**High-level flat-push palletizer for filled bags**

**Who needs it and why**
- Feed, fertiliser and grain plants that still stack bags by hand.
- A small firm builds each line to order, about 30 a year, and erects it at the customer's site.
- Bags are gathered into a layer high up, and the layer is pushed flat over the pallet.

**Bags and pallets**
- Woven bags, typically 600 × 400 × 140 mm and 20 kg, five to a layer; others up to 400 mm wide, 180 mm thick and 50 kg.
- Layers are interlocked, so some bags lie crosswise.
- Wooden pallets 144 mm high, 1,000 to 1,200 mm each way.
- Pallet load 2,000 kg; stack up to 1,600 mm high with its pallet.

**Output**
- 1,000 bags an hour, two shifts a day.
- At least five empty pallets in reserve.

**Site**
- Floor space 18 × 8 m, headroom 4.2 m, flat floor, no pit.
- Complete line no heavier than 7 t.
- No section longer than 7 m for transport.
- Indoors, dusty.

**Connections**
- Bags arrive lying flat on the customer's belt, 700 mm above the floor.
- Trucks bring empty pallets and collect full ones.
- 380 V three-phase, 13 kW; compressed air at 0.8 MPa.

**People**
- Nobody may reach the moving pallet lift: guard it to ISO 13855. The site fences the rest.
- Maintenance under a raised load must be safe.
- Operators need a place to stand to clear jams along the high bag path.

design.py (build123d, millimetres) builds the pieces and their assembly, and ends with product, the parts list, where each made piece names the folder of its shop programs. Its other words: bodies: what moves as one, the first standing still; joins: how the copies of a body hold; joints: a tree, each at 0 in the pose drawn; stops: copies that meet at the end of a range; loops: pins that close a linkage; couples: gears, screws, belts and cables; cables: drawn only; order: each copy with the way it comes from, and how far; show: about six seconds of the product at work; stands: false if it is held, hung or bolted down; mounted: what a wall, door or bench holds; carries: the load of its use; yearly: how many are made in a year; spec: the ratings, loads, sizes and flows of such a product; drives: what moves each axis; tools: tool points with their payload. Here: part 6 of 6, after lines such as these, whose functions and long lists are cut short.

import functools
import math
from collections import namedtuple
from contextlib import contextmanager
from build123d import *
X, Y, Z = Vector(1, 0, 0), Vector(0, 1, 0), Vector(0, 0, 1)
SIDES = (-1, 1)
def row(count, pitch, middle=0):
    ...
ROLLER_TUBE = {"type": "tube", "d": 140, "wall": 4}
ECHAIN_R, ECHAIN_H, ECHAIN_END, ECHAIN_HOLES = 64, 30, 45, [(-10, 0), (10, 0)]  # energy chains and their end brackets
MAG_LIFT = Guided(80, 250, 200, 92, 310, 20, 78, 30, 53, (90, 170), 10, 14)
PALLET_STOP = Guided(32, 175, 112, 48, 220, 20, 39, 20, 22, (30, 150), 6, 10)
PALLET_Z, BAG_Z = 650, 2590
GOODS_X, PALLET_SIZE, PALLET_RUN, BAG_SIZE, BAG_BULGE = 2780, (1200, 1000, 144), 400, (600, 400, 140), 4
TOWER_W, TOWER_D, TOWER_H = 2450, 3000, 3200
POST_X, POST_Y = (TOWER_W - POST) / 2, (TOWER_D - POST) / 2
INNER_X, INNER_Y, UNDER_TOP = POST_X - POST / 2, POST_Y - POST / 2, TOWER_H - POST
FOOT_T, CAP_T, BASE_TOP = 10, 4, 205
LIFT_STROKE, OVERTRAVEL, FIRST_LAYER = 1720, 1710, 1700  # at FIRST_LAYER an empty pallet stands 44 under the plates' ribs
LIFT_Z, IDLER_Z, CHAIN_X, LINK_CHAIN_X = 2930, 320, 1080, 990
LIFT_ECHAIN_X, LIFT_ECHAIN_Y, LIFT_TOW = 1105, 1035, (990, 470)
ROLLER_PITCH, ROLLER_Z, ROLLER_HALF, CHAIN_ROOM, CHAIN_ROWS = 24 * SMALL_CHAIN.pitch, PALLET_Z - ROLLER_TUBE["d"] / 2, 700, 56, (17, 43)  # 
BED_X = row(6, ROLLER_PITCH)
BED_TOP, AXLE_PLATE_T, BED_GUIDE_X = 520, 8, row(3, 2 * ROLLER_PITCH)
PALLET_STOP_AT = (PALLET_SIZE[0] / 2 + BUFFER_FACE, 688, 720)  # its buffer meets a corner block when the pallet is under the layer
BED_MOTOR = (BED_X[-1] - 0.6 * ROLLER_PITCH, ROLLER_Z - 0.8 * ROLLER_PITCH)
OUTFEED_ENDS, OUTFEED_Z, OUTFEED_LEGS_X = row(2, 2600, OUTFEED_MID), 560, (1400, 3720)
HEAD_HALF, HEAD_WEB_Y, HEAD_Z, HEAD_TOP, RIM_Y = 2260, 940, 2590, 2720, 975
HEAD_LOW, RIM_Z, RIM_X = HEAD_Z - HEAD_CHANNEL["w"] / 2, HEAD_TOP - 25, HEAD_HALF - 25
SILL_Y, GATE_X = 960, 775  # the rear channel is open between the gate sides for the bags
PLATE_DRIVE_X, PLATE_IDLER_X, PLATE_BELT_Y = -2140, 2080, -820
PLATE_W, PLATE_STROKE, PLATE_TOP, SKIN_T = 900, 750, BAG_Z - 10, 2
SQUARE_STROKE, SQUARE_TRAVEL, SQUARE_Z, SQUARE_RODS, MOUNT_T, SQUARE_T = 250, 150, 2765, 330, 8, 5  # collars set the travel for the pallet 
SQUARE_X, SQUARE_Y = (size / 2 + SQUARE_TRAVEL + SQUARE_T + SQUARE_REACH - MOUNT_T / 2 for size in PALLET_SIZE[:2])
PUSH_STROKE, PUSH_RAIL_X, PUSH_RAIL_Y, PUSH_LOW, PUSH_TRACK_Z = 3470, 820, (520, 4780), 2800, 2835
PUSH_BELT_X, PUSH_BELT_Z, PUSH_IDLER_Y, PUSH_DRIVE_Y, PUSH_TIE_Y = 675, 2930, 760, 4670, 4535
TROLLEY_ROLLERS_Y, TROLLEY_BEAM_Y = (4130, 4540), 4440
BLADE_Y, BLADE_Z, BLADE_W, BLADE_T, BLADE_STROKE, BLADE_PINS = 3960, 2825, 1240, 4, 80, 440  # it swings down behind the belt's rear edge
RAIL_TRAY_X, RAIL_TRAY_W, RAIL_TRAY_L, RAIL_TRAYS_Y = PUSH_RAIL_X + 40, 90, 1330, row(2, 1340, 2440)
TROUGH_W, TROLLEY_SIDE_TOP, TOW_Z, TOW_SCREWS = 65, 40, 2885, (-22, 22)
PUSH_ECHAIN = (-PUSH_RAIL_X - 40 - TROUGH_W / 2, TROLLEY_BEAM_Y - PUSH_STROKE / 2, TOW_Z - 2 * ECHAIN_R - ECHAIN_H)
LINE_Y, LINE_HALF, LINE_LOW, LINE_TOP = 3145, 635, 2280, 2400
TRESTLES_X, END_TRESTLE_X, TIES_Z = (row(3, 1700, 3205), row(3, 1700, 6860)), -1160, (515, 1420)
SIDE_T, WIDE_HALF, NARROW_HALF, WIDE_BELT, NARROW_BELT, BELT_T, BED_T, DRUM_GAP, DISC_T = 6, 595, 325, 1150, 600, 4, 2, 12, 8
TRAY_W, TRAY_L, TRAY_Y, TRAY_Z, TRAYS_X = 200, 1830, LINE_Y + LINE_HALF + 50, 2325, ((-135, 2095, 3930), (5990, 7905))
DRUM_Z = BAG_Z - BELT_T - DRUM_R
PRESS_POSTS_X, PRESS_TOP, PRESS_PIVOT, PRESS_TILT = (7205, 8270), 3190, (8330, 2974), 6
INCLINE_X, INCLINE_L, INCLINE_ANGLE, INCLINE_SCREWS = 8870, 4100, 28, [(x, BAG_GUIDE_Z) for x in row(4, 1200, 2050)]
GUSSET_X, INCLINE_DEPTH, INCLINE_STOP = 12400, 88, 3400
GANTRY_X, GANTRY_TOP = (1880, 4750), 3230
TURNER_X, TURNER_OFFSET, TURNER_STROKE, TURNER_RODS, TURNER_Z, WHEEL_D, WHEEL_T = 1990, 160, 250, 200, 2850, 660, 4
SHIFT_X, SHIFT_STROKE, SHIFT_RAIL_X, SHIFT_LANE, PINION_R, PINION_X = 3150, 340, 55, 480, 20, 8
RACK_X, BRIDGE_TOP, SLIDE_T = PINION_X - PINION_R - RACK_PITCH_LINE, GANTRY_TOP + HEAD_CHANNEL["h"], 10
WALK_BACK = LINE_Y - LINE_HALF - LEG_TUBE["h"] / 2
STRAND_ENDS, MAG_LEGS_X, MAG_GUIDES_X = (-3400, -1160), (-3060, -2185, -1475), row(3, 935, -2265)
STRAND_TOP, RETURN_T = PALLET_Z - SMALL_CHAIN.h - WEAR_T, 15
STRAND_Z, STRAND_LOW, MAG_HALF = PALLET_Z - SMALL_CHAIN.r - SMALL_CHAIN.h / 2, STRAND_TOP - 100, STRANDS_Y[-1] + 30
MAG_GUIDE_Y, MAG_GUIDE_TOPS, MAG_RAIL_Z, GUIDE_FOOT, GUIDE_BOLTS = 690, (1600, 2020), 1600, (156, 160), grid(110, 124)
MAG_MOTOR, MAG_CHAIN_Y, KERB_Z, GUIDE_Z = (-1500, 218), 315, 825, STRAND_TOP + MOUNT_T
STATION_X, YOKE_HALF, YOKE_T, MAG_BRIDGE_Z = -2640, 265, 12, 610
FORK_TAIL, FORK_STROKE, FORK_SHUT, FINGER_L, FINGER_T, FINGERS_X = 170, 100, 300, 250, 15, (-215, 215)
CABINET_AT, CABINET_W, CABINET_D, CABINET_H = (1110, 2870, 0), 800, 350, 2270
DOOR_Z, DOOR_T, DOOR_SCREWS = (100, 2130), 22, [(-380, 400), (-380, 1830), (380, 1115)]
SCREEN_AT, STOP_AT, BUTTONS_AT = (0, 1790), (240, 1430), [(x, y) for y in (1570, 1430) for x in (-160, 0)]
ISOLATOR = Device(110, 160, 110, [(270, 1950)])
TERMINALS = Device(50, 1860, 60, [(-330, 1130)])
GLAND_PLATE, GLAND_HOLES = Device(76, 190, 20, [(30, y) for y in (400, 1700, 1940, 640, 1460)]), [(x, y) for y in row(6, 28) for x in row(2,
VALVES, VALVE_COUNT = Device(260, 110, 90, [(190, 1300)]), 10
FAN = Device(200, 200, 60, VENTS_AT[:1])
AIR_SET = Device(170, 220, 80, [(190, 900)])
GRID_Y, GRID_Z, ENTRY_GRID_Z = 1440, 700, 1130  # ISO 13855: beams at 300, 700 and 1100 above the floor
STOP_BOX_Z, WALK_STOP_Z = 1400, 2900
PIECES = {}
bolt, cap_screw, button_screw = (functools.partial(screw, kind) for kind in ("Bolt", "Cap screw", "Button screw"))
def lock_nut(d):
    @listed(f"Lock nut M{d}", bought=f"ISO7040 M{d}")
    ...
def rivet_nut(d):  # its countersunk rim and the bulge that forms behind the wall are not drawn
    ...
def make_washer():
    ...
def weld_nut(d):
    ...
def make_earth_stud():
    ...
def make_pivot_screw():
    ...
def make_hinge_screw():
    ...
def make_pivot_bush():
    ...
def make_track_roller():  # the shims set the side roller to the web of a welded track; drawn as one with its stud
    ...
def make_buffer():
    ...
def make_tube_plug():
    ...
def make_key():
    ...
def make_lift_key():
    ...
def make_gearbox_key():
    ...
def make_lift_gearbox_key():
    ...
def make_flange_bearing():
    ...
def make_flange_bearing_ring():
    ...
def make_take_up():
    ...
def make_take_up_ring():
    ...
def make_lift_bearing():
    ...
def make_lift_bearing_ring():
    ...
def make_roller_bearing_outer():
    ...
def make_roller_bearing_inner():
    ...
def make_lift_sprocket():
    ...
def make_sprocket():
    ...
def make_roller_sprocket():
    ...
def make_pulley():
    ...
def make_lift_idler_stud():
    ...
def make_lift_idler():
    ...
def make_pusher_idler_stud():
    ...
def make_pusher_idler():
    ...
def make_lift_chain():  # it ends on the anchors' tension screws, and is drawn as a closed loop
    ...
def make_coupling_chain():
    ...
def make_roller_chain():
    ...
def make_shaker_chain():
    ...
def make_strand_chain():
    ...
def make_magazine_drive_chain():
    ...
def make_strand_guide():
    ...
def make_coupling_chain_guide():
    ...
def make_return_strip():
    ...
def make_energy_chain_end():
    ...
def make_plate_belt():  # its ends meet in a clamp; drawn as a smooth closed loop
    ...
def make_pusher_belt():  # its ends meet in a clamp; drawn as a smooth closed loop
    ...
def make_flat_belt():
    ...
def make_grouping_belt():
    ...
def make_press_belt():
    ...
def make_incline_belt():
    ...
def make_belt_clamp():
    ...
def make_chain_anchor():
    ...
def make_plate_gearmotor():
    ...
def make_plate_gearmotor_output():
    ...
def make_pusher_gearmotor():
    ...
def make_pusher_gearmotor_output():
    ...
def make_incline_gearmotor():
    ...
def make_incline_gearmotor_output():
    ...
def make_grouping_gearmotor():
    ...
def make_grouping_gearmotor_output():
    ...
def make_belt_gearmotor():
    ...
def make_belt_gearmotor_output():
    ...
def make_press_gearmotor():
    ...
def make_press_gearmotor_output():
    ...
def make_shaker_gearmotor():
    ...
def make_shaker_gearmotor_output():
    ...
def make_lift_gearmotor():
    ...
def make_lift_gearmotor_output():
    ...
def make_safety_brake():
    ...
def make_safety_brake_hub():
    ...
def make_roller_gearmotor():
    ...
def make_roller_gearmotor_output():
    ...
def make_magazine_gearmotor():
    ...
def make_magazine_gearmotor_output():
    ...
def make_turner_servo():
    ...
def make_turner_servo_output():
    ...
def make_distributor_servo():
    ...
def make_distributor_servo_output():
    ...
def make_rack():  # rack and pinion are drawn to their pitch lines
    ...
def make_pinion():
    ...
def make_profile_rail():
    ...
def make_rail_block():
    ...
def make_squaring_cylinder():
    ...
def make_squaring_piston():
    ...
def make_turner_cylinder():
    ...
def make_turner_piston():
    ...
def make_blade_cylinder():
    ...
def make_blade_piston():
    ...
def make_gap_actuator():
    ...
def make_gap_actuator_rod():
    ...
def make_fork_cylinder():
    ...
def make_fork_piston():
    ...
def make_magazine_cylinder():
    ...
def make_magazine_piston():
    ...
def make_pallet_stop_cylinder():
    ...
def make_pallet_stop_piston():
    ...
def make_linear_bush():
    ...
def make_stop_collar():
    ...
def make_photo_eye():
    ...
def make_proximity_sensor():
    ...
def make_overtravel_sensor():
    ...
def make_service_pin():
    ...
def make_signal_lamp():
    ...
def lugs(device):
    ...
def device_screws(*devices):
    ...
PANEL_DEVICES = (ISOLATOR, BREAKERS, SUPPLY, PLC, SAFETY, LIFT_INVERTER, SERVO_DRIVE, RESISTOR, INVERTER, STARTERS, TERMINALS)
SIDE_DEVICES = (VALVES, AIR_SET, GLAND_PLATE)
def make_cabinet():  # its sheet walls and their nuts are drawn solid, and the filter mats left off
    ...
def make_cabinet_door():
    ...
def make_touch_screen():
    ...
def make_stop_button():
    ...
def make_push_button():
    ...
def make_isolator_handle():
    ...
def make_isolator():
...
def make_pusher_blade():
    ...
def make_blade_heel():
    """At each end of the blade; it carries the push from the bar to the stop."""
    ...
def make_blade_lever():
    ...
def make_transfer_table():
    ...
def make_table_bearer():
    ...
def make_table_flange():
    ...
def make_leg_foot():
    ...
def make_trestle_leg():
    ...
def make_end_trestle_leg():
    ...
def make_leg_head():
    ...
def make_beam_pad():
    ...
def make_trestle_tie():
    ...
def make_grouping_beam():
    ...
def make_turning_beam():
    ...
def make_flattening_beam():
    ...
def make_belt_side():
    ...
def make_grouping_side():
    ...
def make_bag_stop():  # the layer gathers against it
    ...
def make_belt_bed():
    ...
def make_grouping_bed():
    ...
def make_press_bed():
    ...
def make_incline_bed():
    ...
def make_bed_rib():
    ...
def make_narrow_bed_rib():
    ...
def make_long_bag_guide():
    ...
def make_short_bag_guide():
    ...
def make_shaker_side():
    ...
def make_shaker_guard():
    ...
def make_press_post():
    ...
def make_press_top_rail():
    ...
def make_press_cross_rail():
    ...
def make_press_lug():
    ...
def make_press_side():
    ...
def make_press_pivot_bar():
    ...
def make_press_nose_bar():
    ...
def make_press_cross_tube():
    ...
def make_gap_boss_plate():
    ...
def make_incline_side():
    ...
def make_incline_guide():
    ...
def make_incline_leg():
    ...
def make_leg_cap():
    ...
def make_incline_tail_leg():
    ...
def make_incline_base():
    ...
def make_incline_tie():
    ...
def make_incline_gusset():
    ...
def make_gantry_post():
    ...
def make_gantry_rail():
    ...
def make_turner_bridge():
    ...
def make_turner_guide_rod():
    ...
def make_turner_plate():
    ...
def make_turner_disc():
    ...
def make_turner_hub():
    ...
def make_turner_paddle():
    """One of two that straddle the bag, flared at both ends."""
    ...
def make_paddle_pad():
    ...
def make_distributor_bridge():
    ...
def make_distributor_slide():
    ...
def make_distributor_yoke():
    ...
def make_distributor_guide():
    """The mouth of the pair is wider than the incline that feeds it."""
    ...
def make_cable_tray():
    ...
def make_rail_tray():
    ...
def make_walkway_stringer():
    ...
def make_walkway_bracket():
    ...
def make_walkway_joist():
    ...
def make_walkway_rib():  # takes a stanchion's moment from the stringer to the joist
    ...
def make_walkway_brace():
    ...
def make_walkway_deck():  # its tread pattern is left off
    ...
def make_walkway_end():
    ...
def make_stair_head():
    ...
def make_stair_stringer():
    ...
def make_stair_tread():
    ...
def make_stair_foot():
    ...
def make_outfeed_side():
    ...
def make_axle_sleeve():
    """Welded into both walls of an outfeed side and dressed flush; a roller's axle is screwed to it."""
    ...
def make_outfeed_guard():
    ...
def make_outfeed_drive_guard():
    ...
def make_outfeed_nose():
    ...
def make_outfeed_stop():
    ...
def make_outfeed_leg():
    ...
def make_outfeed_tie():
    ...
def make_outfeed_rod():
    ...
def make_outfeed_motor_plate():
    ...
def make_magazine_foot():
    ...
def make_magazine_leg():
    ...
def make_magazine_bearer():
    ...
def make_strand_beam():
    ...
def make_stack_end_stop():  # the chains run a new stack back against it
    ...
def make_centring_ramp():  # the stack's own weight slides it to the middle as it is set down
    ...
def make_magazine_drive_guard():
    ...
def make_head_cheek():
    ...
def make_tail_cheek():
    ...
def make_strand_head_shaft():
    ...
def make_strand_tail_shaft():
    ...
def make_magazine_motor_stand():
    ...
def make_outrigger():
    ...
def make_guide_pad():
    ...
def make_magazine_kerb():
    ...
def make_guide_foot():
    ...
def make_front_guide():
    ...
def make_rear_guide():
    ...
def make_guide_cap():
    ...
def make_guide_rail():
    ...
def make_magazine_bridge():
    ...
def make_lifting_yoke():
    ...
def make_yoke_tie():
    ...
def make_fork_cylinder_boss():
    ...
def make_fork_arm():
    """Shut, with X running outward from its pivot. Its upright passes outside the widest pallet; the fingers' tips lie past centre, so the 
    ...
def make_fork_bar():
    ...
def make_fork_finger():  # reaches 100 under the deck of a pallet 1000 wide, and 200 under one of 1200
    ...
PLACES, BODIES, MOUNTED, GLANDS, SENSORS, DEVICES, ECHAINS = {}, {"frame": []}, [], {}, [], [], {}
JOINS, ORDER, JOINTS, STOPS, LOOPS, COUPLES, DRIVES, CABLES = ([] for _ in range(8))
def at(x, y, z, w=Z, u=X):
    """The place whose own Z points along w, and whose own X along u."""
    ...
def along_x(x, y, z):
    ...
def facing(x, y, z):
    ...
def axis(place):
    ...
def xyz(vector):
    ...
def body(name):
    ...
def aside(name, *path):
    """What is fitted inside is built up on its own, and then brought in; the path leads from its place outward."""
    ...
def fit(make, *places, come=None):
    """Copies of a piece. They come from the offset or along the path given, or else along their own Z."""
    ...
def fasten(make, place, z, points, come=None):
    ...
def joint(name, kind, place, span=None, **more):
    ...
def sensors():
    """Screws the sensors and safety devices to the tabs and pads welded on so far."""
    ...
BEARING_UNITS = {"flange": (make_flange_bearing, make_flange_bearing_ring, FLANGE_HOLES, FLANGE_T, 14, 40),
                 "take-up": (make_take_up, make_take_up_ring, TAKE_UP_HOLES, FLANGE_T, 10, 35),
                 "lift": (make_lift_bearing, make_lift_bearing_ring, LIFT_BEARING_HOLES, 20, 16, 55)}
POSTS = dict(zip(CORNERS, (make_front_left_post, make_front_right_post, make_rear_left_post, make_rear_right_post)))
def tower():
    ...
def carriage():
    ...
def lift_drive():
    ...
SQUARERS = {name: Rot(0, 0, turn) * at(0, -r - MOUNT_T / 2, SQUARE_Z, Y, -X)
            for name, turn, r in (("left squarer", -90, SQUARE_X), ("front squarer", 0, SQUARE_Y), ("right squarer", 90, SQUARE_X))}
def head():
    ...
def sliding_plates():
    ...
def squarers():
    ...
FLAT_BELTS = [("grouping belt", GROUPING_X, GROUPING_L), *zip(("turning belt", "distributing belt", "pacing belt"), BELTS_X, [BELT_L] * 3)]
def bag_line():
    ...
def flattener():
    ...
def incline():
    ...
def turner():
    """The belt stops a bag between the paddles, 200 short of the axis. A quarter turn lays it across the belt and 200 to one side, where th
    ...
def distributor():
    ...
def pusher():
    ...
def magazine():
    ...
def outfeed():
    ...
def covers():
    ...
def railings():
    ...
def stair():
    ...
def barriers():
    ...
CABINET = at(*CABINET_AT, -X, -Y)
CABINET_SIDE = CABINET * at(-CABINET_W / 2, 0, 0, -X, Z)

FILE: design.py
def controls():
    door = CABINET * Pos(0, 0, CABINET_D + DOOR_T)
    inside = (make_isolator, make_breakers, make_power_supply, make_controller, make_safety_relay, make_lift_inverter, make_servo_amplifier,
              make_braking_resistor, make_inverter, make_starters, make_terminal_strip)
    with aside("cabinet", -X * 1000):
        MOUNTED.extend(fit(make_cabinet, CABINET))
        for wall, makes, devices in ((CABINET, inside, PANEL_DEVICES), (CABINET_SIDE, (make_valve_island, make_air_set, make_gland_plate), SIDE_DEVICES)):
            for make, device in zip(makes, devices):
                fasten(make, wall, 0, device.places, 400)
                fasten(cap_screw(5, 10), wall, 4, device_screws(device), 400)
        (depth, height), = FAN.places
        vent = CABINET * at(8 - CABINET_W / 2, height, depth, X, -Z)
        fit(make_cabinet_fan, vent, come=[axis(vent) * 150, axis(CABINET) * 400])
        fasten(cap_screw(5, 10), vent, 4, lugs(FAN), 400)
        leaf, = fit(make_cabinet_door, door * Pos(0, 0, -DOOR_T))
        fasten(cap_screw(8, 30), door, 0, DOOR_SCREWS)
        for make, points in ((make_touch_screen, [SCREEN_AT]), (make_stop_button, [STOP_AT]), (make_push_button, BUTTONS_AT)):
            JOINS.extend([name, leaf, "clamp"] for name in fasten(make, door, 0, points))
        JOINS.append([*fasten(make_isolator_handle, door, 0, ISOLATOR.places, CABINET_D), leaf, "clamp"])


def goods():
    # The goods lie free, carried by the rollers or swept by the blade
    with body("pallet"):
        pallet, = fit(make_pallet, at(GOODS_X, 0, PALLET_Z))
        JOINS.append([*fit(make_bag_layer, at(GOODS_X, 0, PALLET_Z + PALLET_SIZE[2])), pallet, "rests"])
    joint("pallet", "slide", along_x(GOODS_X, 0, PALLET_Z), (0, PALLET_RUN), loose=True)
    with body("layer"):
        fit(make_bag_layer, at(0, LINE_Y, BAG_Z, Z, -X))
    joint("layer", "slide", facing(0, LINE_Y, BAG_Z), (0, LINE_Y), loose=True)


# ---------------------------------------------------------------- Cables and hoses

MAINS_D, LIFT_D, POWER_D, MOTOR_D, HOSE_D, ENCODER_D, EARTH_D, SENSOR_D = 20, 14, 12, 10, 8, 7, 6, 5
EARTH = "#8fa82a plastic"
BEND_D = 3.2  # bend radius in diameters
TRAY_LEVEL, RAIL_HOSES_Z, RAIL_CABLES_Z = TRAY_Z + 8, SQUARE_Z + 44, PUSH_LOW + 22

class Lead:
    """A cable or hose, laid from corner to corner and tied to the frames."""

    def __init__(self, d, start, finish="black rubber", place=Location()):
        self.d, self.finish, self.plane, self.runs, self.wide = d, finish, Plane(place), [("frame", [Vector(start)])], []

    def to(self, *point):
        corners = self.runs[-1][1]
        if (Vector(*point) - corners[-1]).length > 0.01:
            corners.append(Vector(*point))
        return self

    def slant(self, **coordinates):
        return self.to(*[coordinates.get(name, value) for name, value in zip("xyz", self.runs[-1][1][-1])])

    def go(self, axes, *values):
        for name, value in zip(axes, values):
            self.slant(**{name: value})
        return self

    def loop(self, name, *point):
        """Hangs free from here to a point on a moving body."""
        self.runs.append((name, [Vector(*point)]))
        return self

    def chained(self, name, side):
        """Through the energy chain to that body, so far beside its middle."""
        fixed, moving = (Plane(end * Pos(i * side, ECHAIN_END, ECHAIN_H / 2)) for end, i in zip(ECHAINS[name], (1, -1)))
        ahead, across = fixed.y_dir * (ECHAIN_R + 20), fixed.z_dir * 2 * ECHAIN_R
        self.wide = [fixed.origin + ahead, fixed.origin + ahead + across]
        return self.to(self.wide[0]).to(self.wide[1]).to(fixed.origin + across).loop(name, moving.origin + moving.y_dir * 40).to(moving.origin)

    def plug(self, name, axes=""):
        point = dict(zip("xyz", GLANDS[name]))
        self.go(axes, *map(point.get, axes)).slant(**point).end()

    def end(self):
        through = []
        for name, corners in self.runs:
            corners = [self.plane.from_local_coords(corner) for corner in corners]
            ways = [(b - a).normalized() for a, b in zip(corners, corners[1:])]
            spots = [(corners[0], ways[0])]
            for corner, before, after in zip(corners[1:], ways, ways[1:]):
                back = ECHAIN_R - 0.5 if corner in self.wide else BEND_D * self.d * max(0.3, math.tan(math.radians(before.get_angle(after)) / 2))
                spots += [(corner - before * back, before), (corner + after * back, after)]
            through += [[name, xyz(spot), xyz(way)] for spot, way in (*spots, (corners[-1], ways[-1]))]
        CABLES.append({"d": self.d, "finish": self.finish, "through": through})


def cable(d, plate, n):
    """From the terminal strip out through a gland."""
    (x, y), (a, b) = GLAND_PLATE.places[plate], GLAND_HOLES[n]
    depth = CABINET_W / 2 + TERMINALS.places[0][0] - TERMINALS.w / 2
    return Lead(d, (CABINET_SIDE * Pos(x + a, y + b, -depth)).position, "black rubber" if d > ENCODER_D else EARTH if d == EARTH_D else "dark grey plastic")


def hose(valve, port):
    x, y = VALVES.places[0]
    return Lead(HOSE_D, (CABINET_SIDE * Pos(row(VALVE_COUNT, VALVES.w / VALVE_COUNT, x)[valve], y + 15 - 30 * port, VALVES.d)).position, "#20242c plastic")


def cabinet_wiring():
    strip, wall = TERMINALS.places[0][0], CABINET_SIDE.position.Y
    for device in PANEL_DEVICES[:-1]:
        for x, y in device.places:
            tallest = max(other.h for other in PANEL_DEVICES if y in [v for _, v in other.places])
            Lead(MOTOR_D, (x, y - device.h / 2, 22), "grey plastic", CABINET).go("yx", y - tallest / 2 - 60 - x / 8, strip + TERMINALS.w / 2).end()
    for (x, y), depth in ((SCREEN_AT, 40), *[(point, 45) for point in (STOP_AT, *BUTTONS_AT)]):
        lead = Lead(SENSOR_D, (x, y, CABINET_D + DOOR_T - depth), "grey plastic", CABINET)
        lead.go("zx", 280 - x / 20, strip - x / 20).slant(y=y - 150).go("z", TERMINALS.d).end()
    z, y = FAN.places[0]
    Lead(SENSOR_D, (28 - CABINET_W / 2, y + FAN.h / 2, z), "grey plastic", CABINET).go("yxz", y + FAN.h, strip, TERMINALS.d - 10).end()
    Lead(EARTH_D, (strip + 100, 1000, CABINET_D + DOOR_T - 2), EARTH, CABINET).go("zxyz", 280, strip, 850, TERMINALS.d).end()
    cable(MAINS_D, 0, 0).go("yz", wall + 100, 0).end()
    (x, valves), (_, air) = VALVES.places[0], AIR_SET.places[0]
    cable(ENCODER_D, 0, 10).go("yzx", wall + 50, valves, CABINET_AT[0] - x + VALVES.w / 2).end()
    Lead(16, (x + 50, 0, 40), "blue plastic", CABINET_SIDE).go("y", air - AIR_SET.h / 2).end()
    for d, offset, finish in ((12, -50, "blue plastic"), (SENSOR_D, 50, "dark grey plastic")):
        Lead(d, (x + offset, air + AIR_SET.h / 2, 40), finish, CABINET_SIDE).go("y", valves - VALVES.h / 2).end()


def line_wiring():
    """Up behind the cabinet and along the trays on the bag line's rear beam."""
    def lane(lead, n):
        return lead.go("yz", TRAY_Y + 15 + 13 * n, TRAY_LEVEL)

    def laid(d, n):
        return lane(cable(d, 2, 11 - n), n)

    post, under, gap = GANTRY_X[0], LINE_LOW - 12, TRESTLES_X[1][1] + 105
    laid(SENSOR_D, 0).plug("signal lamp", "xzy")
    laid(POWER_D, 1).go("xzxy", post + 5, BRIDGE_TOP + 20, TURNER_X + 95, LINE_Y + 450).loop("turner lift", GLANDS["turner"] + Y * 100).plug("turner")
    lead = laid(POWER_D, 2).go("xzxyzy", post + 20, GANTRY_TOP + 10, SHIFT_X - 100, LINE_Y - 50, BRIDGE_TOP + 60, LINE_Y + 50)
    lead.loop("distributor", SHIFT_X - 100, LINE_Y + 440, BRIDGE_TOP + 60).go("y", LINE_Y + 520).to(GLANDS["distributor"] + Y * 460).plug("distributor")
    for n, name in enumerate(("turner eye", "pacing eye"), 3):
        laid(SENSOR_D, n).plug(name, "xzy")
    for n, (name, *_) in enumerate(FLAT_BELTS[1:], 5):
        laid(MOTOR_D, n).go("x", GLANDS[name].X - 300).to(GLANDS[name] - Z * 95).plug(name)
    laid(MOTOR_D, 8).go("xzyz", gap + 15, under, GLANDS["square roller 1"].Y, LINE_TOP).plug("square roller 1", "xz")
    lead = laid(MOTOR_D, 9).go("x", PRESS_POSTS_X[0] - 45).slant(y=TRAY_Y, z=PRESS_PIVOT[1] - 100)
    lead.loop("press frame", GLANDS["press belt"] + Vector(110, 70, 12)).go("y", GLANDS["press belt"].Y).plug("press belt")
    laid(MOTOR_D, 10).go("xzyx", INCLINE_X, GLANDS["incline belt"].Z - 130, GLANDS["incline belt"].Y, GLANDS["incline belt"].X - 70).plug("incline belt")
    for port in (0, 1):
        name = f"turner lift {port}"
        lane(hose(0, port), 11 + port).go("xzxy", post + 35, GLANDS["turner lift 0"].Z + 12 * port, GLANDS[name].X, LINE_Y + 80).plug(name, "zy")
    lane(cable(MOTOR_D, 4, 0), 13).go("xz", gap, under).plug("press gap", "yx")
    for name, lead in (("turner stop", cable(SENSOR_D, 4, 1).go("yzx", CABINET_SIDE.position.Y + 40, under, CABINET_AT[0] + 40)),
                       ("press stop", lane(cable(SENSOR_D, 4, 2), 12.5).go("xz", gap - 15, under))):
        lead.go("yxz", WALK_BACK - 6, GLANDS[name].X, LINE_TOP + 40).plug(name, "y")
    slope = facing(INCLINE_X, LINE_Y + NARROW_HALF - 20, DRUM_Z) * Rot(0, 0, -INCLINE_ANGLE)
    high, low, out = ((slope * Pos(x, -INCLINE_DEPTH - 12, z)).position for x, z in ((300, 0), (INCLINE_STOP, 0), (INCLINE_STOP, -56)))
    lane(cable(SENSOR_D, 4, 3), 12.5).go("xzy", high.X, high.Z, high.Y).to(low).to(out).plug("incline stop")


def tower_wiring():
    """Up behind the cabinet, and forward in the tray on the right pusher rail."""
    def riser(d, n):
        return cable(d, 1, 11 - n).go("y", TRAY_Y + 22 + 13 * n)

    def laid(d, n):
        return riser(d, n).slant(x=RAIL_TRAY_X + 13 + 13 * n, z=RAIL_CABLES_Z)

    def piped(valve, port):
        n = 2 * (5 - valve) + port
        return hose(valve, port).go("y", TRAY_Y + 110 + 10 * port).slant(x=RAIL_TRAY_X + 30 + 10 * n, z=RAIL_HOSES_Z)

    def overhead(d, n):
        return laid(d, n).go("yzyx", TOWER_D / 2 + 20, TOWER_H + 20, POST_Y - 20 * n, 20 * n - POST_X - 40)

    for n, (d, name) in enumerate(((POWER_D, "plate shaft"), (ENCODER_D, "plate shaft encoder"))):
        overhead(d, n).go("yxzx", 14 * n - HEAD_WEB_Y, 15 - INNER_X, RIM_Z, PLATE_DRIVE_X + 150 - 15 * n).plug(name, "zyx")
    for n, (d, name) in enumerate(((ENCODER_D, "lift encoder"), (LIFT_D, "lift")), 2):
        overhead(d, n).go("y", GLANDS[name].Y + 180 - 20 * n).plug(name, "xzy")
    lead = cable(SENSOR_D, 4, 4).go("y", TRAY_Y + 100).slant(x=RAIL_TRAY_X + 84, z=RAIL_CABLES_Z)
    lead.go("yzx", INNER_Y - 9, UNDER_TOP + 40, GLANDS["safety brake"].X + 40).plug("safety brake", "yz")
    laid(SENSOR_D, 4).go("yz", SILL_Y + 50, HEAD_LOW - 40).plug("layer eye", "xzy")
    laid(SENSOR_D, 5).go("yzxz", SILL_Y + 50, HEAD_LOW - 40, GLANDS["plates open"].X, HEAD_LOW - 100).plug("plates open", "yz")
    riser(MOTOR_D, 6).go("zx", TRAY_LEVEL, GLANDS["grouping belt"].X - 50).plug("grouping belt", "z")
    riser(SENSOR_D, 7).slant(x=GLANDS["counting eye"].X, z=GLANDS["counting eye"].Z).plug("counting eye")
    lead = riser(SENSOR_D, 8).slant(x=RAIL_TRAY_X + 105, z=PUSH_LOW)
    lead.go("yzxz", PUSH_TIE_Y, PUSH_LOW + 124, GLANDS["pusher home"].X, PUSH_LOW + 170).plug("pusher home", "yz")
    for n, (d, name) in enumerate(((ENCODER_D, "pusher shaft encoder"), (POWER_D, "pusher shaft"))):
        riser(d, 9 + n).slant(x=GLANDS[name].X, z=PUSH_LOW - 15 * n).go("y", PUSH_DRIVE_Y + 125 + 15 * n).plug(name, "zy")
    for port in (0, 1):
        step = 12 * port
        lead = piped(3, port).go("y", 120 + step)
        if port:  # it dips under the coupling chain's rail
            lead.slant(x=LINK_CHAIN_X - 35, z=SQUARE_Z + 20).go("x", LINK_CHAIN_X + 60).slant(x=LINK_CHAIN_X + 120, z=RAIL_HOSES_Z)
        lead.plug(f"right squarer {port}", "xy" if port else "")
        piped(4, port).plug(f"front squarer {port}", "yx")
        piped(5, port).go("y", -SQUARE_Y - 110 - step).plug(f"left squarer {port}", "xy")
        name, side = f"blade lift {port}", SIDES[port] * 5
        lead = hose(2, port).go("yzxz", TRAY_Y + 180 + 9 * port, TRAY_LEVEL, PUSH_ECHAIN[0] - side, PUSH_ECHAIN[2] + ECHAIN_H / 2).chained("pusher", side)
        lead.go("y", TROLLEY_BEAM_Y + 18).slant(y=TROLLEY_BEAM_Y + 55 + side, z=TOW_Z + 5)
        lead.go("xy", 140 + step, GLANDS[name].Y + 10).loop("blade lift cylinder", GLANDS[name] + X * 20).plug(name)


def energy_chains():  # each is drawn as its two side bands, without links
    for name, (fixed, _) in ECHAINS.items():
        for side in (-10, 10):
            Lead(20, (fixed * Pos(side, ECHAIN_END, ECHAIN_H / 2)).position, "black plastic").chained(name, side).end()


def floor_wiring():
    """Down behind the cabinet and along the floor."""
    def laid(d, n):
        return cable(d, 0, n).go("yz", CABINET_SIDE.position.Y + 110 + 18 * n, d / 2 + 1)

    def safety(n):
        return cable(SENSOR_D, 3, n).go("yz", CABINET_SIDE.position.Y + 40 + 5 * n, SENSOR_D / 2 + 1)

    right, left = TOWER_W / 2 + 65, -TOWER_W / 2 - 70
    for n, (lead, name) in enumerate(((laid(SENSOR_D, 1), "lift down"), (laid(SENSOR_D, 2), "lift up"), (safety(0), "overtravel"))):
        lead.go("xyxzy", right - 30 + 10 * n, POST_Y + 170 - 10 * n, INNER_X - 4, GLANDS[name].Z, POST_Y - 14).plug(name, "xy")

    def lifted(lead, side):
        lead.go("xyzxy", right + 20 + side, LIFT_ECHAIN_Y - 110 - side, BASE_TOP + 35, LIFT_ECHAIN_X + side, LIFT_ECHAIN_Y - ECHAIN_H / 2)
        return lead.chained("lift", side)

    lifted(laid(MOTOR_D, 3), 0).go("zx", BED_MOTOR[1], GLANDS["bed motor lead"].X).plug("bed motor", "y")
    for port, side in enumerate((-10, 10)):
        lead = lifted(hose(1, port).go("yz", CABINET_SIDE.position.Y + 385 + side, HOSE_D / 2 + 1), side)
        lead.go("zx", BED_TOP - 120 - side, PALLET_STOP_AT[0] + 170 + side).slant(y=GLANDS[f"pallet stop {port}"].Y, z=PALLET_STOP_AT[2]).plug(f"pallet stop {port}")
    laid(SENSOR_D, 4).go("xyxzy", right + 10, 65 - INNER_Y, GLANDS["pallet eye"].X, BASE_TOP + 60, -INNER_Y - 26).plug("pallet eye", "z")
    safety(2).go("xyxz", right, 75 - INNER_Y, INNER_X - 75, BASE_TOP + 30).plug("front grid", "yx")
    safety(4).go("xyxz", right - 45, POST_Y + 180, GLANDS["rear grid"].X, BASE_TOP + 30).plug("rear grid", "y")
    safety(6).go("xyz", GLANDS["exit grid"].X, POST_Y + 190, BASE_TOP).plug("exit grid", "y")
    lead = safety(8).go("xyzxz", right + 5, 50 - POST_Y, 100, TOWER_W / 2 + 4, STOP_BOX_Z - 120)
    lead.slant(x=GLANDS["tower stop"].X, y=-GRID_Y).plug("tower stop")
    safety(9).go("xy", right + 60, 1030).plug("outfeed stop", "xy")
    safety(10).go("xyz", left + 9, MAG_GUIDE_Y, STRAND_TOP - 30).plug("entry grid", "x")
    safety(11).go("xyxz", left - 102, MAG_GUIDE_Y + 110, MAG_GUIDES_X[0], PALLET_Z + 50).plug("magazine stop", "y")
    lead = laid(MAINS_D, 5).go("xyx", right + 30, 970, 2600)  # in a corrugated conduit
    lead.slant(x=2830, y=600).slant(x=3150, y=680).slant(x=3330, y=GLANDS["outfeed motor"].Y).plug("outfeed motor", "zx")
    lead = laid(MOTOR_D, 6).go("xyx", right + 50, 1000, 2650).slant(x=2880, y=680).slant(x=3450, y=930)
    lead.slant(x=OUTFEED_LEGS_X[1], y=ROLLER_HALF + 120).plug("outfeed eye", "zxy")
    laid(MOTOR_D, 7).go("x", left).plug("magazine motor", "yzx")

    def strands(lead, n):
        return lead.go("xyz", left - 12 - 10 * n, MAG_CHAIN_Y + 32 + 11 * n, STRAND_LOW + 6)

    def piped(valve, port):
        n = 2 * (valve - 6) + port
        return strands(hose(valve, port).go("yz", CABINET_SIDE.position.Y + 270 + 10 * n, HOSE_D / 2 + 1), n)

    eye = GLANDS["magazine eye"]
    strands(laid(SENSOR_D, 8), 8).go("x", eye.X + 150).slant(x=eye.X, y=eye.Y).plug("magazine eye")
    for port in (0, 1):
        for k, x in enumerate((STATION_X + 100, MAG_LEGS_X[1] + 150)):
            name = f"jack {k} {port}"
            piped(6 + k, port).go("xz", x, STRAND_LOW - 70).loop("magazine lift", GLANDS[name] + Vector(100 + 120 * k, 80, 0)).plug(name, "yx")
        for k, side in enumerate(("front fork", "rear fork")):
            name = f"{side} {port}"
            piped(8 + k, port).go("xz", MAG_LEGS_X[1] + 250, STRAND_LOW - 50).loop(f"{side} cylinder", GLANDS[name] + X * 50).plug(name)


def earth_wiring():
    """A lead from the earth terminals to the stud of each frame, along the floor or the trays."""
    for n, (name, back) in enumerate((("walkway", Vector()), ("tower", Y * 150), ("outfeed", Y * 60), ("magazine", X * 42))):
        stud = GLANDS[f"{name} earth"]
        lead = cable(EARTH_D, 3, 2 * n + 1).go("yz", CABINET_SIDE.position.Y + 360 + 10 * n, EARTH_D / 2 + 1)
        lead.go("xy" if back.length else "x", *(stud + back)).go("z", stud.Z + 25).plug(f"{name} earth", "xy")
    for n, (name, back, way) in enumerate((("turning frame", Z * 25, "xzy"), ("flattening frame", Z * 25, "xzy"), ("incline", Y * 25, "xyz"))):
        before = dict(zip("xyz", GLANDS[f"{name} earth"] + back))
        cable(EARTH_D, 4, 6 + n).go("yz", TRAY_Y + 150 + 13 * n, TRAY_LEVEL + 12).go(way, *map(before.get, way)).plug(f"{name} earth")


def belts(turns):
    """The bag line after so many turns of its flat belts' drums."""
    angle = 360 * turns
    return {**{name: -angle for name, *_ in FLAT_BELTS}, "incline belt": -0.6 * angle, "press belt": 0.6 * angle, "square roller 1": angle}


def squared(share):
    return dict.fromkeys(SQUARERS, share * (SQUARE_TRAVEL - BAG_BULGE - 1))


if __name__ == "__main__":
    for module in (tower, carriage, lift_drive, head, sliding_plates, squarers, bag_line, flattener, incline, turner, distributor, pusher, covers,
                   magazine, outfeed, railings, stair, controls, barriers, goods, cabinet_wiring, line_wiring, tower_wiring, energy_chains, floor_wiring, earth_wiring):
        module()
        sensors()

    def copies(make):
        return [place * make() for place in PLACES[make.title]]

    assembly = Compound(children=[
        *copies(make_tower_foot),  # Tower foot
        *copies(make_front_left_post),  # Front left post
        *copies(make_base_side_tie),  # Base side tie
        *copies(make_top_side_beam),  # Top side beam
        *copies(make_front_right_post),  # Front right post
        *copies(make_base_cross_tie),  # Base cross tie
        *copies(make_splice_plate),  # Splice plate
        *copies(make_top_cross_beam),  # Top cross beam
        *copies(make_tower_cap),  # Tower cap
        *copies(make_lift_track),  # Lift track
        *copies(make_lift_bearing_plate),  # Lift bearing plate
        *copies(make_lift_idler_bracket),  # Lift idler bracket
        *copies(make_device_pad),  # Device pad
        *copies(make_jack_screw_lug),  # Jack screw lug
        *copies(make_lift_torque_lug),  # Lift torque lug
        *copies(make_fascia_rail),  # Fascia rail
        *copies(make_sensor_post),  # Sensor post
        *copies(make_sensor_tab),  # Sensor tab
        *copies(make_pin_holder),  # Pin holder
        *copies(make_rear_left_post),  # Rear left post
        *copies(make_rear_right_post),  # Rear right post
        *copies(make_earth_stud),  # Earth stud
        *copies(make_side_member),  # Side member
        *copies(make_front_hanger),  # Front hanger
        *copies(make_hanger_foot),  # Hanger foot
        *copies(make_rear_hanger),  # Rear hanger
        *copies(make_energy_chain_guide),  # Energy chain guide
        *copies(make_service_pin),  # Service pin
        *copies(make_photo_eye),  # Photo eye
        *copies(make_proximity_sensor),  # Proximity sensor
        *copies(make_overtravel_sensor),  # Overtravel sensor
        *copies(make_grid_mirror),  # Grid mirror
        *copies(make_light_grid),  # Light grid
        *copies(make_stop_box),  # Stop box
        *copies(make_stop_button),  # Stop button
        *copies(make_buffer),  # Buffer
        *copies(make_carriage_chord),  # Carriage chord
        *copies(make_carriage_floor_tie),  # Carriage floor tie
        *copies(make_carriage_strut),  # Carriage strut
        *copies(make_carriage_bearer),  # Carriage bearer
        *copies(make_carriage_beam),  # Carriage beam
        *copies(make_carriage_tie),  # Carriage tie
        *copies(make_bed_stringer),  # Bed stringer
        *copies(make_axle_plate),  # Axle plate
        *copies(make_bed_motor_plate),  # Bed motor plate
        *copies(make_anchor_bracket),  # Anchor bracket
        *copies(make_bed_guide_post),  # Bed guide post
        *copies(make_pallet_stop_post),  # Pallet stop post
        *copies(make_pallet_stop_plate),  # Pallet stop plate
        *copies(make_lift_tow_arm),  # Lift tow arm
        *copies(make_roller_carrier),  # Roller carrier
        *copies(make_track_roller),  # Track roller
        *copies(make_carrier_shim),  # Carrier shim
        *copies(make_roller_tube),  # Roller tube
        *copies(make_roller_hub),  # Roller hub
        *copies(make_roller_sprocket),  # Roller sprocket
        *copies(make_roller_axle),  # Roller axle
        *copies(make_roller_bearing_inner),  # Roller bearing inner
        *copies(make_roller_bearing_outer),  # Roller bearing outer
        *copies(make_roller_spacer),  # Roller spacer
        *copies(make_axle_shim),  # Axle shim
        *copies(make_roller_chain),  # Roller chain
        *copies(make_roller_gearmotor),  # Roller gearmotor
        *copies(make_roller_gearmotor_output),  # Roller gearmotor output
        *copies(make_sprocket),  # Sprocket
        *copies(make_bed_guide),  # Bed guide
        *copies(make_bed_guide_arm),  # Bed guide arm
        *copies(make_washer),  # Washer M10
        *copies(make_pallet_stop_cylinder),  # Pallet stop cylinder
        *copies(make_pallet_stop_piston),  # Pallet stop piston
        *copies(make_stop_block),  # Stop block
        *copies(make_energy_chain_end),  # Energy chain end
        *copies(make_chain_anchor),  # Chain anchor
        *copies(make_lift_shaft),  # Lift shaft
        *copies(make_lift_gearbox_key),  # Lift gearbox key
        *copies(make_lift_gearmotor),  # Lift gearmotor
        *copies(make_lift_gearmotor_output),  # Lift gearmotor output
        *copies(make_lift_key),  # Lift key
        *copies(make_lift_sprocket),  # Lift sprocket
        *copies(make_lift_bearing),  # Lift bearing
        *copies(make_lift_bearing_ring),  # Lift bearing ring
        *copies(make_lift_idler_stud),  # Lift idler stud
        *copies(make_lift_idler),  # Lift idler
        *copies(make_lift_chain),  # Lift chain
        *copies(make_safety_brake),  # Safety brake
        *copies(make_safety_brake_hub),  # Safety brake hub
        *copies(make_coupling_chain),  # Coupling chain
        *copies(make_head_sill),  # Head sill
        *copies(make_head_end_tie),  # Head end tie
        *copies(make_front_channel),  # Front channel
        *copies(make_rear_left_channel),  # Rear left channel
        *copies(make_rear_right_channel),  # Rear right channel
        *copies(make_plate_track),  # Plate track
        *copies(make_front_rim),  # Front rim
        *copies(make_rear_rim),  # Rear rim
        *copies(make_end_rim),  # End rim
        *copies(make_rim_sleeve),  # Rim sleeve
        *copies(make_railing_peg),  # Railing peg
        *copies(make_squaring_front_beam),  # Squaring front beam
        *copies(make_slack_rail_bracket),  # Slack rail bracket
        *copies(make_slack_rail),  # Slack rail
        *copies(make_squaring_mount),  # Squaring mount
        *copies(make_rail_stub),  # Rail stub
        *copies(make_rail_saddle),  # Rail saddle
        *copies(make_torque_boss),  # Torque boss
        *copies(make_coupling_chain_guide),  # Coupling chain guide
        *copies(make_plate_rib),  # Plate rib
        *copies(make_plate_side_bar),  # Plate side bar
        *copies(make_belt_arm),  # Belt arm
        *copies(make_plate_skin),  # Plate skin
        *copies(make_belt_bracket),  # Belt bracket
        *copies(make_belt_clamp),  # Belt clamp
        *copies(make_plate_cheek),  # Plate cheek
        *copies(make_pulley),  # Pulley
        *copies(make_plate_drive_shaft),  # Plate drive shaft
        *copies(make_key),  # Key
        *copies(make_flange_bearing),  # Flange bearing
        *copies(make_flange_bearing_ring),  # Flange bearing ring
        *copies(make_plate_idler_shaft),  # Plate idler shaft
        *copies(make_take_up),  # Take up
        *copies(make_take_up_ring),  # Take up ring
        *copies(make_gearbox_key),  # Gearbox key
        *copies(make_plate_gearmotor),  # Plate gearmotor
        *copies(make_plate_gearmotor_output),  # Plate gearmotor output
        *copies(make_plate_belt),  # Plate belt
        *copies(make_squaring_cylinder),  # Squaring cylinder
        *copies(make_squaring_piston),  # Squaring piston
        *copies(make_linear_bush),  # Linear bush
        *copies(make_squaring_guide_rod),  # Squaring guide rod
        *copies(make_stop_collar),  # Stop collar
        *copies(make_squaring_plate),  # Squaring plate
        *copies(make_leg_foot),  # Leg foot
        *copies(make_end_trestle_leg),  # End trestle leg
        *copies(make_trestle_tie),  # Trestle tie
        *copies(make_leg_head),  # Leg head
        *copies(make_trestle_leg),  # Trestle leg
        *copies(make_walkway_bracket),  # Walkway bracket
        *copies(make_walkway_brace),  # Walkway brace
        *copies(make_walkway_joist),  # Walkway joist
        *copies(make_walkway_rib),  # Walkway rib
        *copies(make_walkway_stringer),  # Walkway stringer
        *copies(make_walkway_end),  # Walkway end
        *copies(make_walkway_deck),  # Walkway deck
        *copies(make_grouping_beam),  # Grouping beam
        *copies(make_beam_pad),  # Beam pad
        *copies(make_turning_beam),  # Turning beam
        *copies(make_cable_tray),  # Cable tray
        *copies(make_grouping_side),  # Grouping side
        *copies(make_bed_rib),  # Bed rib
        *copies(make_grouping_bed),  # Grouping bed
        *copies(make_belt_side),  # Belt side
        *copies(make_belt_bed),  # Belt bed
        *copies(make_bag_stop),  # Bag stop
        *copies(make_rail_post),  # Rail post
        *copies(make_gantry_post),  # Gantry post
        *copies(make_gantry_rail),  # Gantry rail
        *copies(make_lamp_pad),  # Lamp pad
        *copies(make_turner_bridge),  # Turner bridge
        *copies(make_distributor_bridge),  # Distributor bridge
        *copies(make_flattening_beam),  # Flattening beam
        *copies(make_shaker_side),  # Shaker side
        *copies(make_gap_boss_plate),  # Gap boss plate
        *copies(make_press_post),  # Press post
        *copies(make_press_top_rail),  # Press top rail
        *copies(make_press_cross_rail),  # Press cross rail
        *copies(make_press_lug),  # Press lug
        *copies(make_table_flange),  # Table flange
        *copies(make_table_bearer),  # Table bearer
        *copies(make_transfer_table),  # Transfer table
        *copies(make_drum_groove_ring),  # Drum groove ring
        *copies(make_drum_disc),  # Drum disc
        *copies(make_wide_drum_tube),  # Wide drum tube
        *copies(make_grouping_head_shaft),  # Grouping head shaft
        *copies(make_wide_tail_shaft),  # Wide tail shaft
        *copies(make_grouping_gearmotor),  # Grouping gearmotor
        *copies(make_grouping_gearmotor_output),  # Grouping gearmotor output
        *copies(make_grouping_belt),  # Grouping belt
        *copies(make_wide_head_shaft),  # Wide head shaft
        *copies(make_belt_gearmotor),  # Belt gearmotor
        *copies(make_belt_gearmotor_output),  # Belt gearmotor output
        *copies(make_flat_belt),  # Flat belt
        *copies(make_signal_lamp),  # Signal lamp
        *copies(make_short_bag_guide),  # Short bag guide
        *copies(make_long_bag_guide),  # Long bag guide
        *copies(make_drive_roller_tube),  # Drive roller tube
        *copies(make_drive_roller_end),  # Drive roller end
        *copies(make_drive_roller_shaft),  # Drive roller shaft
        *copies(make_shaker_gearmotor),  # Shaker gearmotor
        *copies(make_shaker_gearmotor_output),  # Shaker gearmotor output
        *copies(make_square_roller_tube),  # Square roller tube
        *copies(make_square_roller_hub),  # Square roller hub
        *copies(make_square_roller_axle),  # Square roller axle
        *copies(make_shaker_chain),  # Shaker chain
        *copies(make_shaker_guard),  # Shaker guard
        *copies(make_press_side),  # Press side
        *copies(make_narrow_bed_rib),  # Narrow bed rib
        *copies(make_press_bed),  # Press bed
        *copies(make_press_cross_tube),  # Press cross tube
        *copies(make_press_pivot_bar),  # Press pivot bar
        *copies(make_press_nose_bar),  # Press nose bar
        *copies(make_pivot_bush),  # Pivot bush
        *copies(make_hinge_screw),  # Hinge screw
        *copies(make_gap_actuator),  # Gap actuator
        *copies(make_gap_actuator_rod),  # Gap actuator rod
        *copies(make_pivot_screw),  # Pivot screw
        *copies(make_narrow_drum_tube),  # Narrow drum tube
        *copies(make_press_head_shaft),  # Press head shaft
        *copies(make_narrow_tail_shaft),  # Narrow tail shaft
        *copies(make_press_gearmotor),  # Press gearmotor
        *copies(make_press_gearmotor_output),  # Press gearmotor output
        *copies(make_press_belt),  # Press belt
        *copies(make_incline_leg),  # Incline leg
        *copies(make_incline_tail_leg),  # Incline tail leg
        *copies(make_leg_cap),  # Leg cap
        *copies(make_incline_base),  # Incline base
        *copies(make_incline_tie),  # Incline tie
        *copies(make_incline_gusset),  # Incline gusset
        *copies(make_incline_side),  # Incline side
        *copies(make_incline_bed),  # Incline bed
        *copies(make_incline_head_shaft),  # Incline head shaft
        *copies(make_incline_gearmotor),  # Incline gearmotor
        *copies(make_incline_gearmotor_output),  # Incline gearmotor output
        *copies(make_incline_belt),  # Incline belt
        *copies(make_incline_guide),  # Incline guide
        *copies(make_turner_cylinder),  # Turner cylinder
        *copies(make_turner_piston),  # Turner piston
        *copies(make_turner_guide_rod),  # Turner guide rod
        *copies(make_turner_plate),  # Turner plate
        *copies(make_turner_disc),  # Turner disc
        *copies(make_turner_hub),  # Turner hub
        *copies(make_turner_paddle),  # Turner paddle
        *copies(make_paddle_pad),  # Paddle pad
        *copies(make_turner_servo),  # Turner servo
        *copies(make_turner_servo_output),  # Turner servo output
        *copies(make_rack),  # Rack
        *copies(make_profile_rail),  # Profile rail
        *copies(make_rail_block),  # Rail block
        *copies(make_distributor_slide),  # Distributor slide
        *copies(make_distributor_yoke),  # Distributor yoke
        *copies(make_distributor_guide),  # Distributor guide
        *copies(make_distributor_servo),  # Distributor servo
        *copies(make_distributor_servo_output),  # Distributor servo output
        *copies(make_pinion),  # Pinion
        *copies(make_pusher_rail),  # Pusher rail
        *copies(make_pusher_track),  # Pusher track

        *copies(make_pusher_tie),  # Pusher tie
        *copies(make_pusher_bearing_plate),  # Pusher bearing plate
        *copies(make_tensioner_pad),  # Tensioner pad
        *copies(make_rail_tray),  # Rail tray
        *copies(make_energy_chain_trough),  # Energy chain trough
        *copies(make_trolley_beam),  # Trolley beam
        *copies(make_clamp_pad),  # Clamp pad
        *copies(make_blade_stop),  # Blade stop
        *copies(make_trolley_side),  # Trolley side
        *copies(make_blade_lug),  # Blade lug
        *copies(make_blade_cylinder_lug),  # Blade cylinder lug
        *copies(make_blade_bar),  # Blade bar
        *copies(make_pusher_blade),  # Pusher blade
        *copies(make_blade_lever),  # Blade lever
        *copies(make_blade_heel),  # Blade heel
        *copies(make_blade_cylinder),  # Blade cylinder
        *copies(make_blade_piston),  # Blade piston
        *copies(make_pusher_tow_arm),  # Pusher tow arm
        *copies(make_tow_arm_sleeve),  # Tow arm sleeve
        *copies(make_pusher_shaft),  # Pusher shaft
        *copies(make_pusher_gearmotor),  # Pusher gearmotor
        *copies(make_pusher_gearmotor_output),  # Pusher gearmotor output
        *copies(make_tensioner_foot),  # Tensioner foot
        *copies(make_tensioner_cheek),  # Tensioner cheek
        *copies(make_pusher_idler_stud),  # Pusher idler stud
        *copies(make_pusher_idler),  # Pusher idler
        *copies(make_pusher_belt),  # Pusher belt
        *copies(make_fascia),  # Fascia
        *copies(make_chain_cover),  # Chain cover
        *copies(make_rear_left_chain_cover),  # Rear left chain cover
        *copies(make_front_panel),  # Front panel
        *copies(make_magazine_foot),  # Magazine foot
        *copies(make_magazine_leg),  # Magazine leg
        *copies(make_magazine_motor_stand),  # Magazine motor stand
        *copies(make_guard_pillar),  # Guard pillar
        *copies(make_magazine_bearer),  # Magazine bearer
        *copies(make_strand_beam),  # Strand beam
        *copies(make_stack_end_stop),  # Stack end stop
        *copies(make_magazine_bridge),  # Magazine bridge
        *copies(make_tail_cheek),  # Tail cheek
        *copies(make_head_cheek),  # Head cheek
        *copies(make_outrigger),  # Outrigger
        *copies(make_guide_pad),  # Guide pad
        *copies(make_return_strip),  # Return strip
        *copies(make_strand_guide),  # Strand guide
        *copies(make_strand_head_shaft),  # Strand head shaft
        *copies(make_strand_tail_shaft),  # Strand tail shaft
        *copies(make_strand_chain),  # Strand chain
        *copies(make_magazine_gearmotor),  # Magazine gearmotor
        *copies(make_magazine_gearmotor_output),  # Magazine gearmotor output
        *copies(make_magazine_drive_chain),  # Magazine drive chain
        *copies(make_magazine_drive_guard),  # Magazine drive guard
        *copies(make_yoke_tie),  # Yoke tie
        *copies(make_lifting_yoke),  # Lifting yoke
        *copies(make_fork_cylinder_boss),  # Fork cylinder boss
        *copies(make_magazine_cylinder),  # Magazine cylinder
        *copies(make_magazine_piston),  # Magazine piston
        *copies(make_fork_arm),  # Fork arm
        *copies(make_fork_bar),  # Fork bar
        *copies(make_fork_finger),  # Fork finger
        *copies(make_fork_cylinder),  # Fork cylinder
        *copies(make_fork_piston),  # Fork piston
        *copies(make_guide_foot),  # Guide foot
        *copies(make_front_guide),  # Front guide
        *copies(make_guide_cap),  # Guide cap
        *copies(make_magazine_kerb),  # Magazine kerb
        *copies(make_centring_ramp),  # Centring ramp
        *copies(make_rear_guide),  # Rear guide
        *copies(make_guide_rail),  # Guide rail
        *copies(make_outfeed_leg),  # Outfeed leg
        *copies(make_outfeed_tie),  # Outfeed tie
        *copies(make_outfeed_rod),  # Outfeed rod
        *copies(make_outfeed_motor_plate),  # Outfeed motor plate
        *copies(make_outfeed_side),  # Outfeed side
        *copies(make_axle_sleeve),  # Axle sleeve
        *copies(make_outfeed_nose),  # Outfeed nose
        *copies(make_outfeed_stop),  # Outfeed stop
        *copies(make_outfeed_drive_guard),  # Outfeed drive guard
        *copies(make_outfeed_guard),  # Outfeed guard
        *copies(make_side_railing_hoop),  # Side railing hoop
        *copies(make_railing_baluster),  # Railing baluster
        *copies(make_side_railing_rail),  # Side railing rail
        *copies(make_end_railing_hoop),  # End railing hoop
        *copies(make_end_railing_rail),  # End railing rail
        *copies(make_handrail),  # Handrail
        *copies(make_stanchion),  # Stanchion
        *copies(make_stanchion_flange),  # Stanchion flange
        *copies(make_tube_plug),  # Tube plug
        *copies(make_stair_head),  # Stair head
        *copies(make_stair_stringer),  # Stair stringer
        *copies(make_stair_tread),  # Stair tread
        *copies(make_stair_foot),  # Stair foot
        *copies(make_cabinet),  # Cabinet
        *copies(make_isolator),  # Isolator
        *copies(make_breakers),  # Breakers
        *copies(make_power_supply),  # Power supply
        *copies(make_controller),  # Controller
        *copies(make_safety_relay),  # Safety relay
        *copies(make_lift_inverter),  # Lift inverter
        *copies(make_servo_amplifier),  # Servo amplifier
        *copies(make_braking_resistor),  # Braking resistor
        *copies(make_inverter),  # Inverter
        *copies(make_starters),  # Starters
        *copies(make_terminal_strip),  # Terminal strip
        *copies(make_valve_island),  # Valve island
        *copies(make_air_set),  # Air set
        *copies(make_gland_plate),  # Gland plate
        *copies(make_cabinet_fan),  # Cabinet fan
        *copies(make_cabinet_door),  # Cabinet door
        *copies(make_touch_screen),  # Touch screen
        *copies(make_push_button),  # Push button
        *copies(make_isolator_handle),  # Isolator handle
        *copies(make_barrier_hoop),  # Barrier hoop
        *copies(make_barrier_top_baluster),  # Barrier top baluster
        *copies(make_barrier_rail),  # Barrier rail
        *copies(make_barrier_baluster),  # Barrier baluster
        *copies(make_barrier_foot),  # Barrier foot
        *copies(make_barrier_strut),  # Barrier strut
        *copies(make_pallet),  # Pallet
        *copies(make_bag_layer),  # Bag layer
        *copies(bolt(8, 16)),  # Bolt M8x16
        *copies(bolt(10, 20)),  # Bolt M10x20
        *copies(bolt(10, 25)),  # Bolt M10x25
        *copies(bolt(10, 30)),  # Bolt M10x30
        *copies(bolt(10, 35)),  # Bolt M10x35
        *copies(bolt(10, 80)),  # Bolt M10x80
        *copies(bolt(12, 25)),  # Bolt M12x25
        *copies(bolt(12, 40)),  # Bolt M12x40
        *copies(bolt(12, 80)),  # Bolt M12x80
        *copies(bolt(14, 35)),  # Bolt M14x35
        *copies(bolt(16, 40)),  # Bolt M16x40
        *copies(bolt(16, 55)),  # Bolt M16x55
        *copies(button_screw(6, 10)),  # Button screw M6x10
        *copies(button_screw(6, 20)),  # Button screw M6x20
        *copies(button_screw(8, 12)),  # Button screw M8x12
        *copies(button_screw(8, 40)),  # Button screw M8x40
        *copies(button_screw(10, 20)),  # Button screw M10x20
        *copies(cap_screw(5, 10)),  # Cap screw M5x10
        *copies(cap_screw(5, 16)),  # Cap screw M5x16
        *copies(cap_screw(6, 16)),  # Cap screw M6x16
        *copies(cap_screw(6, 30)),  # Cap screw M6x30
        *copies(cap_screw(6, 45)),  # Cap screw M6x45
        *copies(cap_screw(8, 12)),  # Cap screw M8x12
        *copies(cap_screw(8, 16)),  # Cap screw M8x16
        *copies(cap_screw(8, 30)),  # Cap screw M8x30
        *copies(cap_screw(10, 90)),  # Cap screw M10x90
        *copies(cap_screw(12, 20)),  # Cap screw M12x20
        *copies(lock_nut(10)),  # Lock nut M10
        *copies(lock_nut(12)),  # Lock nut M12
        *copies(lock_nut(16)),  # Lock nut M16
        *copies(lock_nut(20)),  # Lock nut M20
        *copies(rivet_nut(6)),  # Rivet nut M6
        *copies(rivet_nut(8)),  # Rivet nut M8
        *copies(weld_nut(10)),  # Weld nut M10
        *copies(weld_nut(14)),  # Weld nut M14
    ])

product = {
    "name": "High-level flat-push bag palletizer",
    "yearly": 30,

    "pieces": PIECES, "bodies": BODIES, "joins": JOINS, "order": ORDER,
    "joints": JOINTS, "stops": STOPS, "loops": LOOPS, "couples": COUPLES, "drives": DRIVES,
    "stands": False, "mounted": MOUNTED,  # each foot is shimmed level and anchored to the floor; the anchors are not drawn
    "tools": [{"on": "Carriage bearer-2", "at": [0, 0, PALLET_Z], "payload_kg": 2000}],
    "carries": [{"on": [f"Roller tube-{len(BED_X) + k}" for k in (4, 5, 6)], "newtons": 19620}],
    # Rails. 380 V three-phase and earth, 26 A: floor duct, 5 x 10 mm2, isolator 40 A with its handle on the door, the safety relay's two contactors, breakers.
    #        24 V 20 A: power supply, fed ahead of the contactors; for PLC, screen, safety relay, light grids, sensors, lamp, valves, gap actuator and cabinet fan.
    #        Air 0.8 MPa, set to 0.6: floor duct, air set, valve island, two 8 mm hoses to each cylinder.
    # Lift motor 5.5 kW, 11 A, 18 A peak, and its brake: lift inverter with braking resistor; 4 x 2.5 + 4 x 1 mm2.
    # Plate and pusher motors 1.1 kW, 2.7 A, and their brakes: an inverter each; 4 x 1.5 + 4 x 1 mm2.
    # Encoders of these three: the PLC's counter inputs; a screened lead each.
    # Grouping belt 1.5 kW, 3.6 A; turning, distributing and pacing belts 0.55 kW, 1.5 A; bed and outfeed 0.75 kW, 2 A: an inverter each; 4 x 1.5 mm2.
    # Turner and distributor servos 0.75 kW, 7 A peak, and their encoders: an amplifier each; a hybrid cable each.
    # Incline 3.6 A, square rollers 1.5 A, press belt and magazine 2 A: a starter each, the magazine's reversing; 4 x 1.5 mm2.
    # Gap actuator 24 V 4 A: two relay outputs of the PLC, fed through the safety relay; its potentiometer: an analogue input; 2 x 2.5 + 3 x 0.5 mm2.
    # Reed switches of the cylinders: PLC inputs; their leads are tied to the hoses and not drawn
    # The bed motor's cable and the pallet stop's hoses reach the carriage in one energy chain, the blade's hoses the trolley in another.
    # Earth: a core in every motor cable, and a 10 mm2 lead to the stud of each frame and to the cabinet's door.
    # Safety relay, two channels and a lead each: stop buttons on the cabinet, tower, magazine, outfeed, incline's foot and both ends of the walkway;
    #        light grids on the four sides of the lift well, those on the pallet's way muted while it passes; overtravel sensor; safety brake's switch.
    #        It opens the contactors and the drives' torque inputs, so the brakes close, and dumps the air.
    "cables": CABLES,
    "show": [
        {"move": {**belts(1), "press gap": -40, "distributor": 200, "turner": 90, "lift": FIRST_LAYER, "magazine lift": -110, "pallet stop": PALLET_STOP.stroke,
                  "outfeed roller 1": math.degrees(2 * PALLET_RUN / ROLLER_TUBE["d"]), "pallet": PALLET_RUN}, "seconds": 1.4},
        {"move": {"plates": PLATE_STROKE, "turner lift": -TURNER_STROKE, "distributor": -200, "front fork": FORK_STROKE, "rear fork": FORK_STROKE}, "seconds": 0.8},
        {"move": {"plates": 0, "lift": FIRST_LAYER - BAG_SIZE[2], "turner": 0, "magazine lift": 0, "press gap": 40}, "seconds": 0.7},
        {"move": {"pusher": PUSH_STROKE, "layer": LINE_Y, "turner lift": 0, "distributor": 0, "pallet chains": 1440}, "seconds": 1.4},
        {"move": {**squared(1), "magazine lift": -MAG_LIFT.stroke}, "seconds": 0.4},
        {"move": {**squared(0), "pusher": PUSH_STROKE - 1000, "blade lift": -BLADE_STROKE, "front fork": 0, "rear fork": 0}, "seconds": 0.5},
        {"move": {**belts(2), "pusher": 0, "lift": 0, "turner": 180, "press gap": 0, "magazine lift": 0, "pallet stop": 0}, "seconds": 1},
        {"move": {"blade lift": 0, "bed roller 1": 180}, "seconds": 0.3},
    ],
    "spec": {"grams": 5810e3, "volts": 380, "watts": 13000},  # the motors add up to 17 kW, but never all run at full load
}
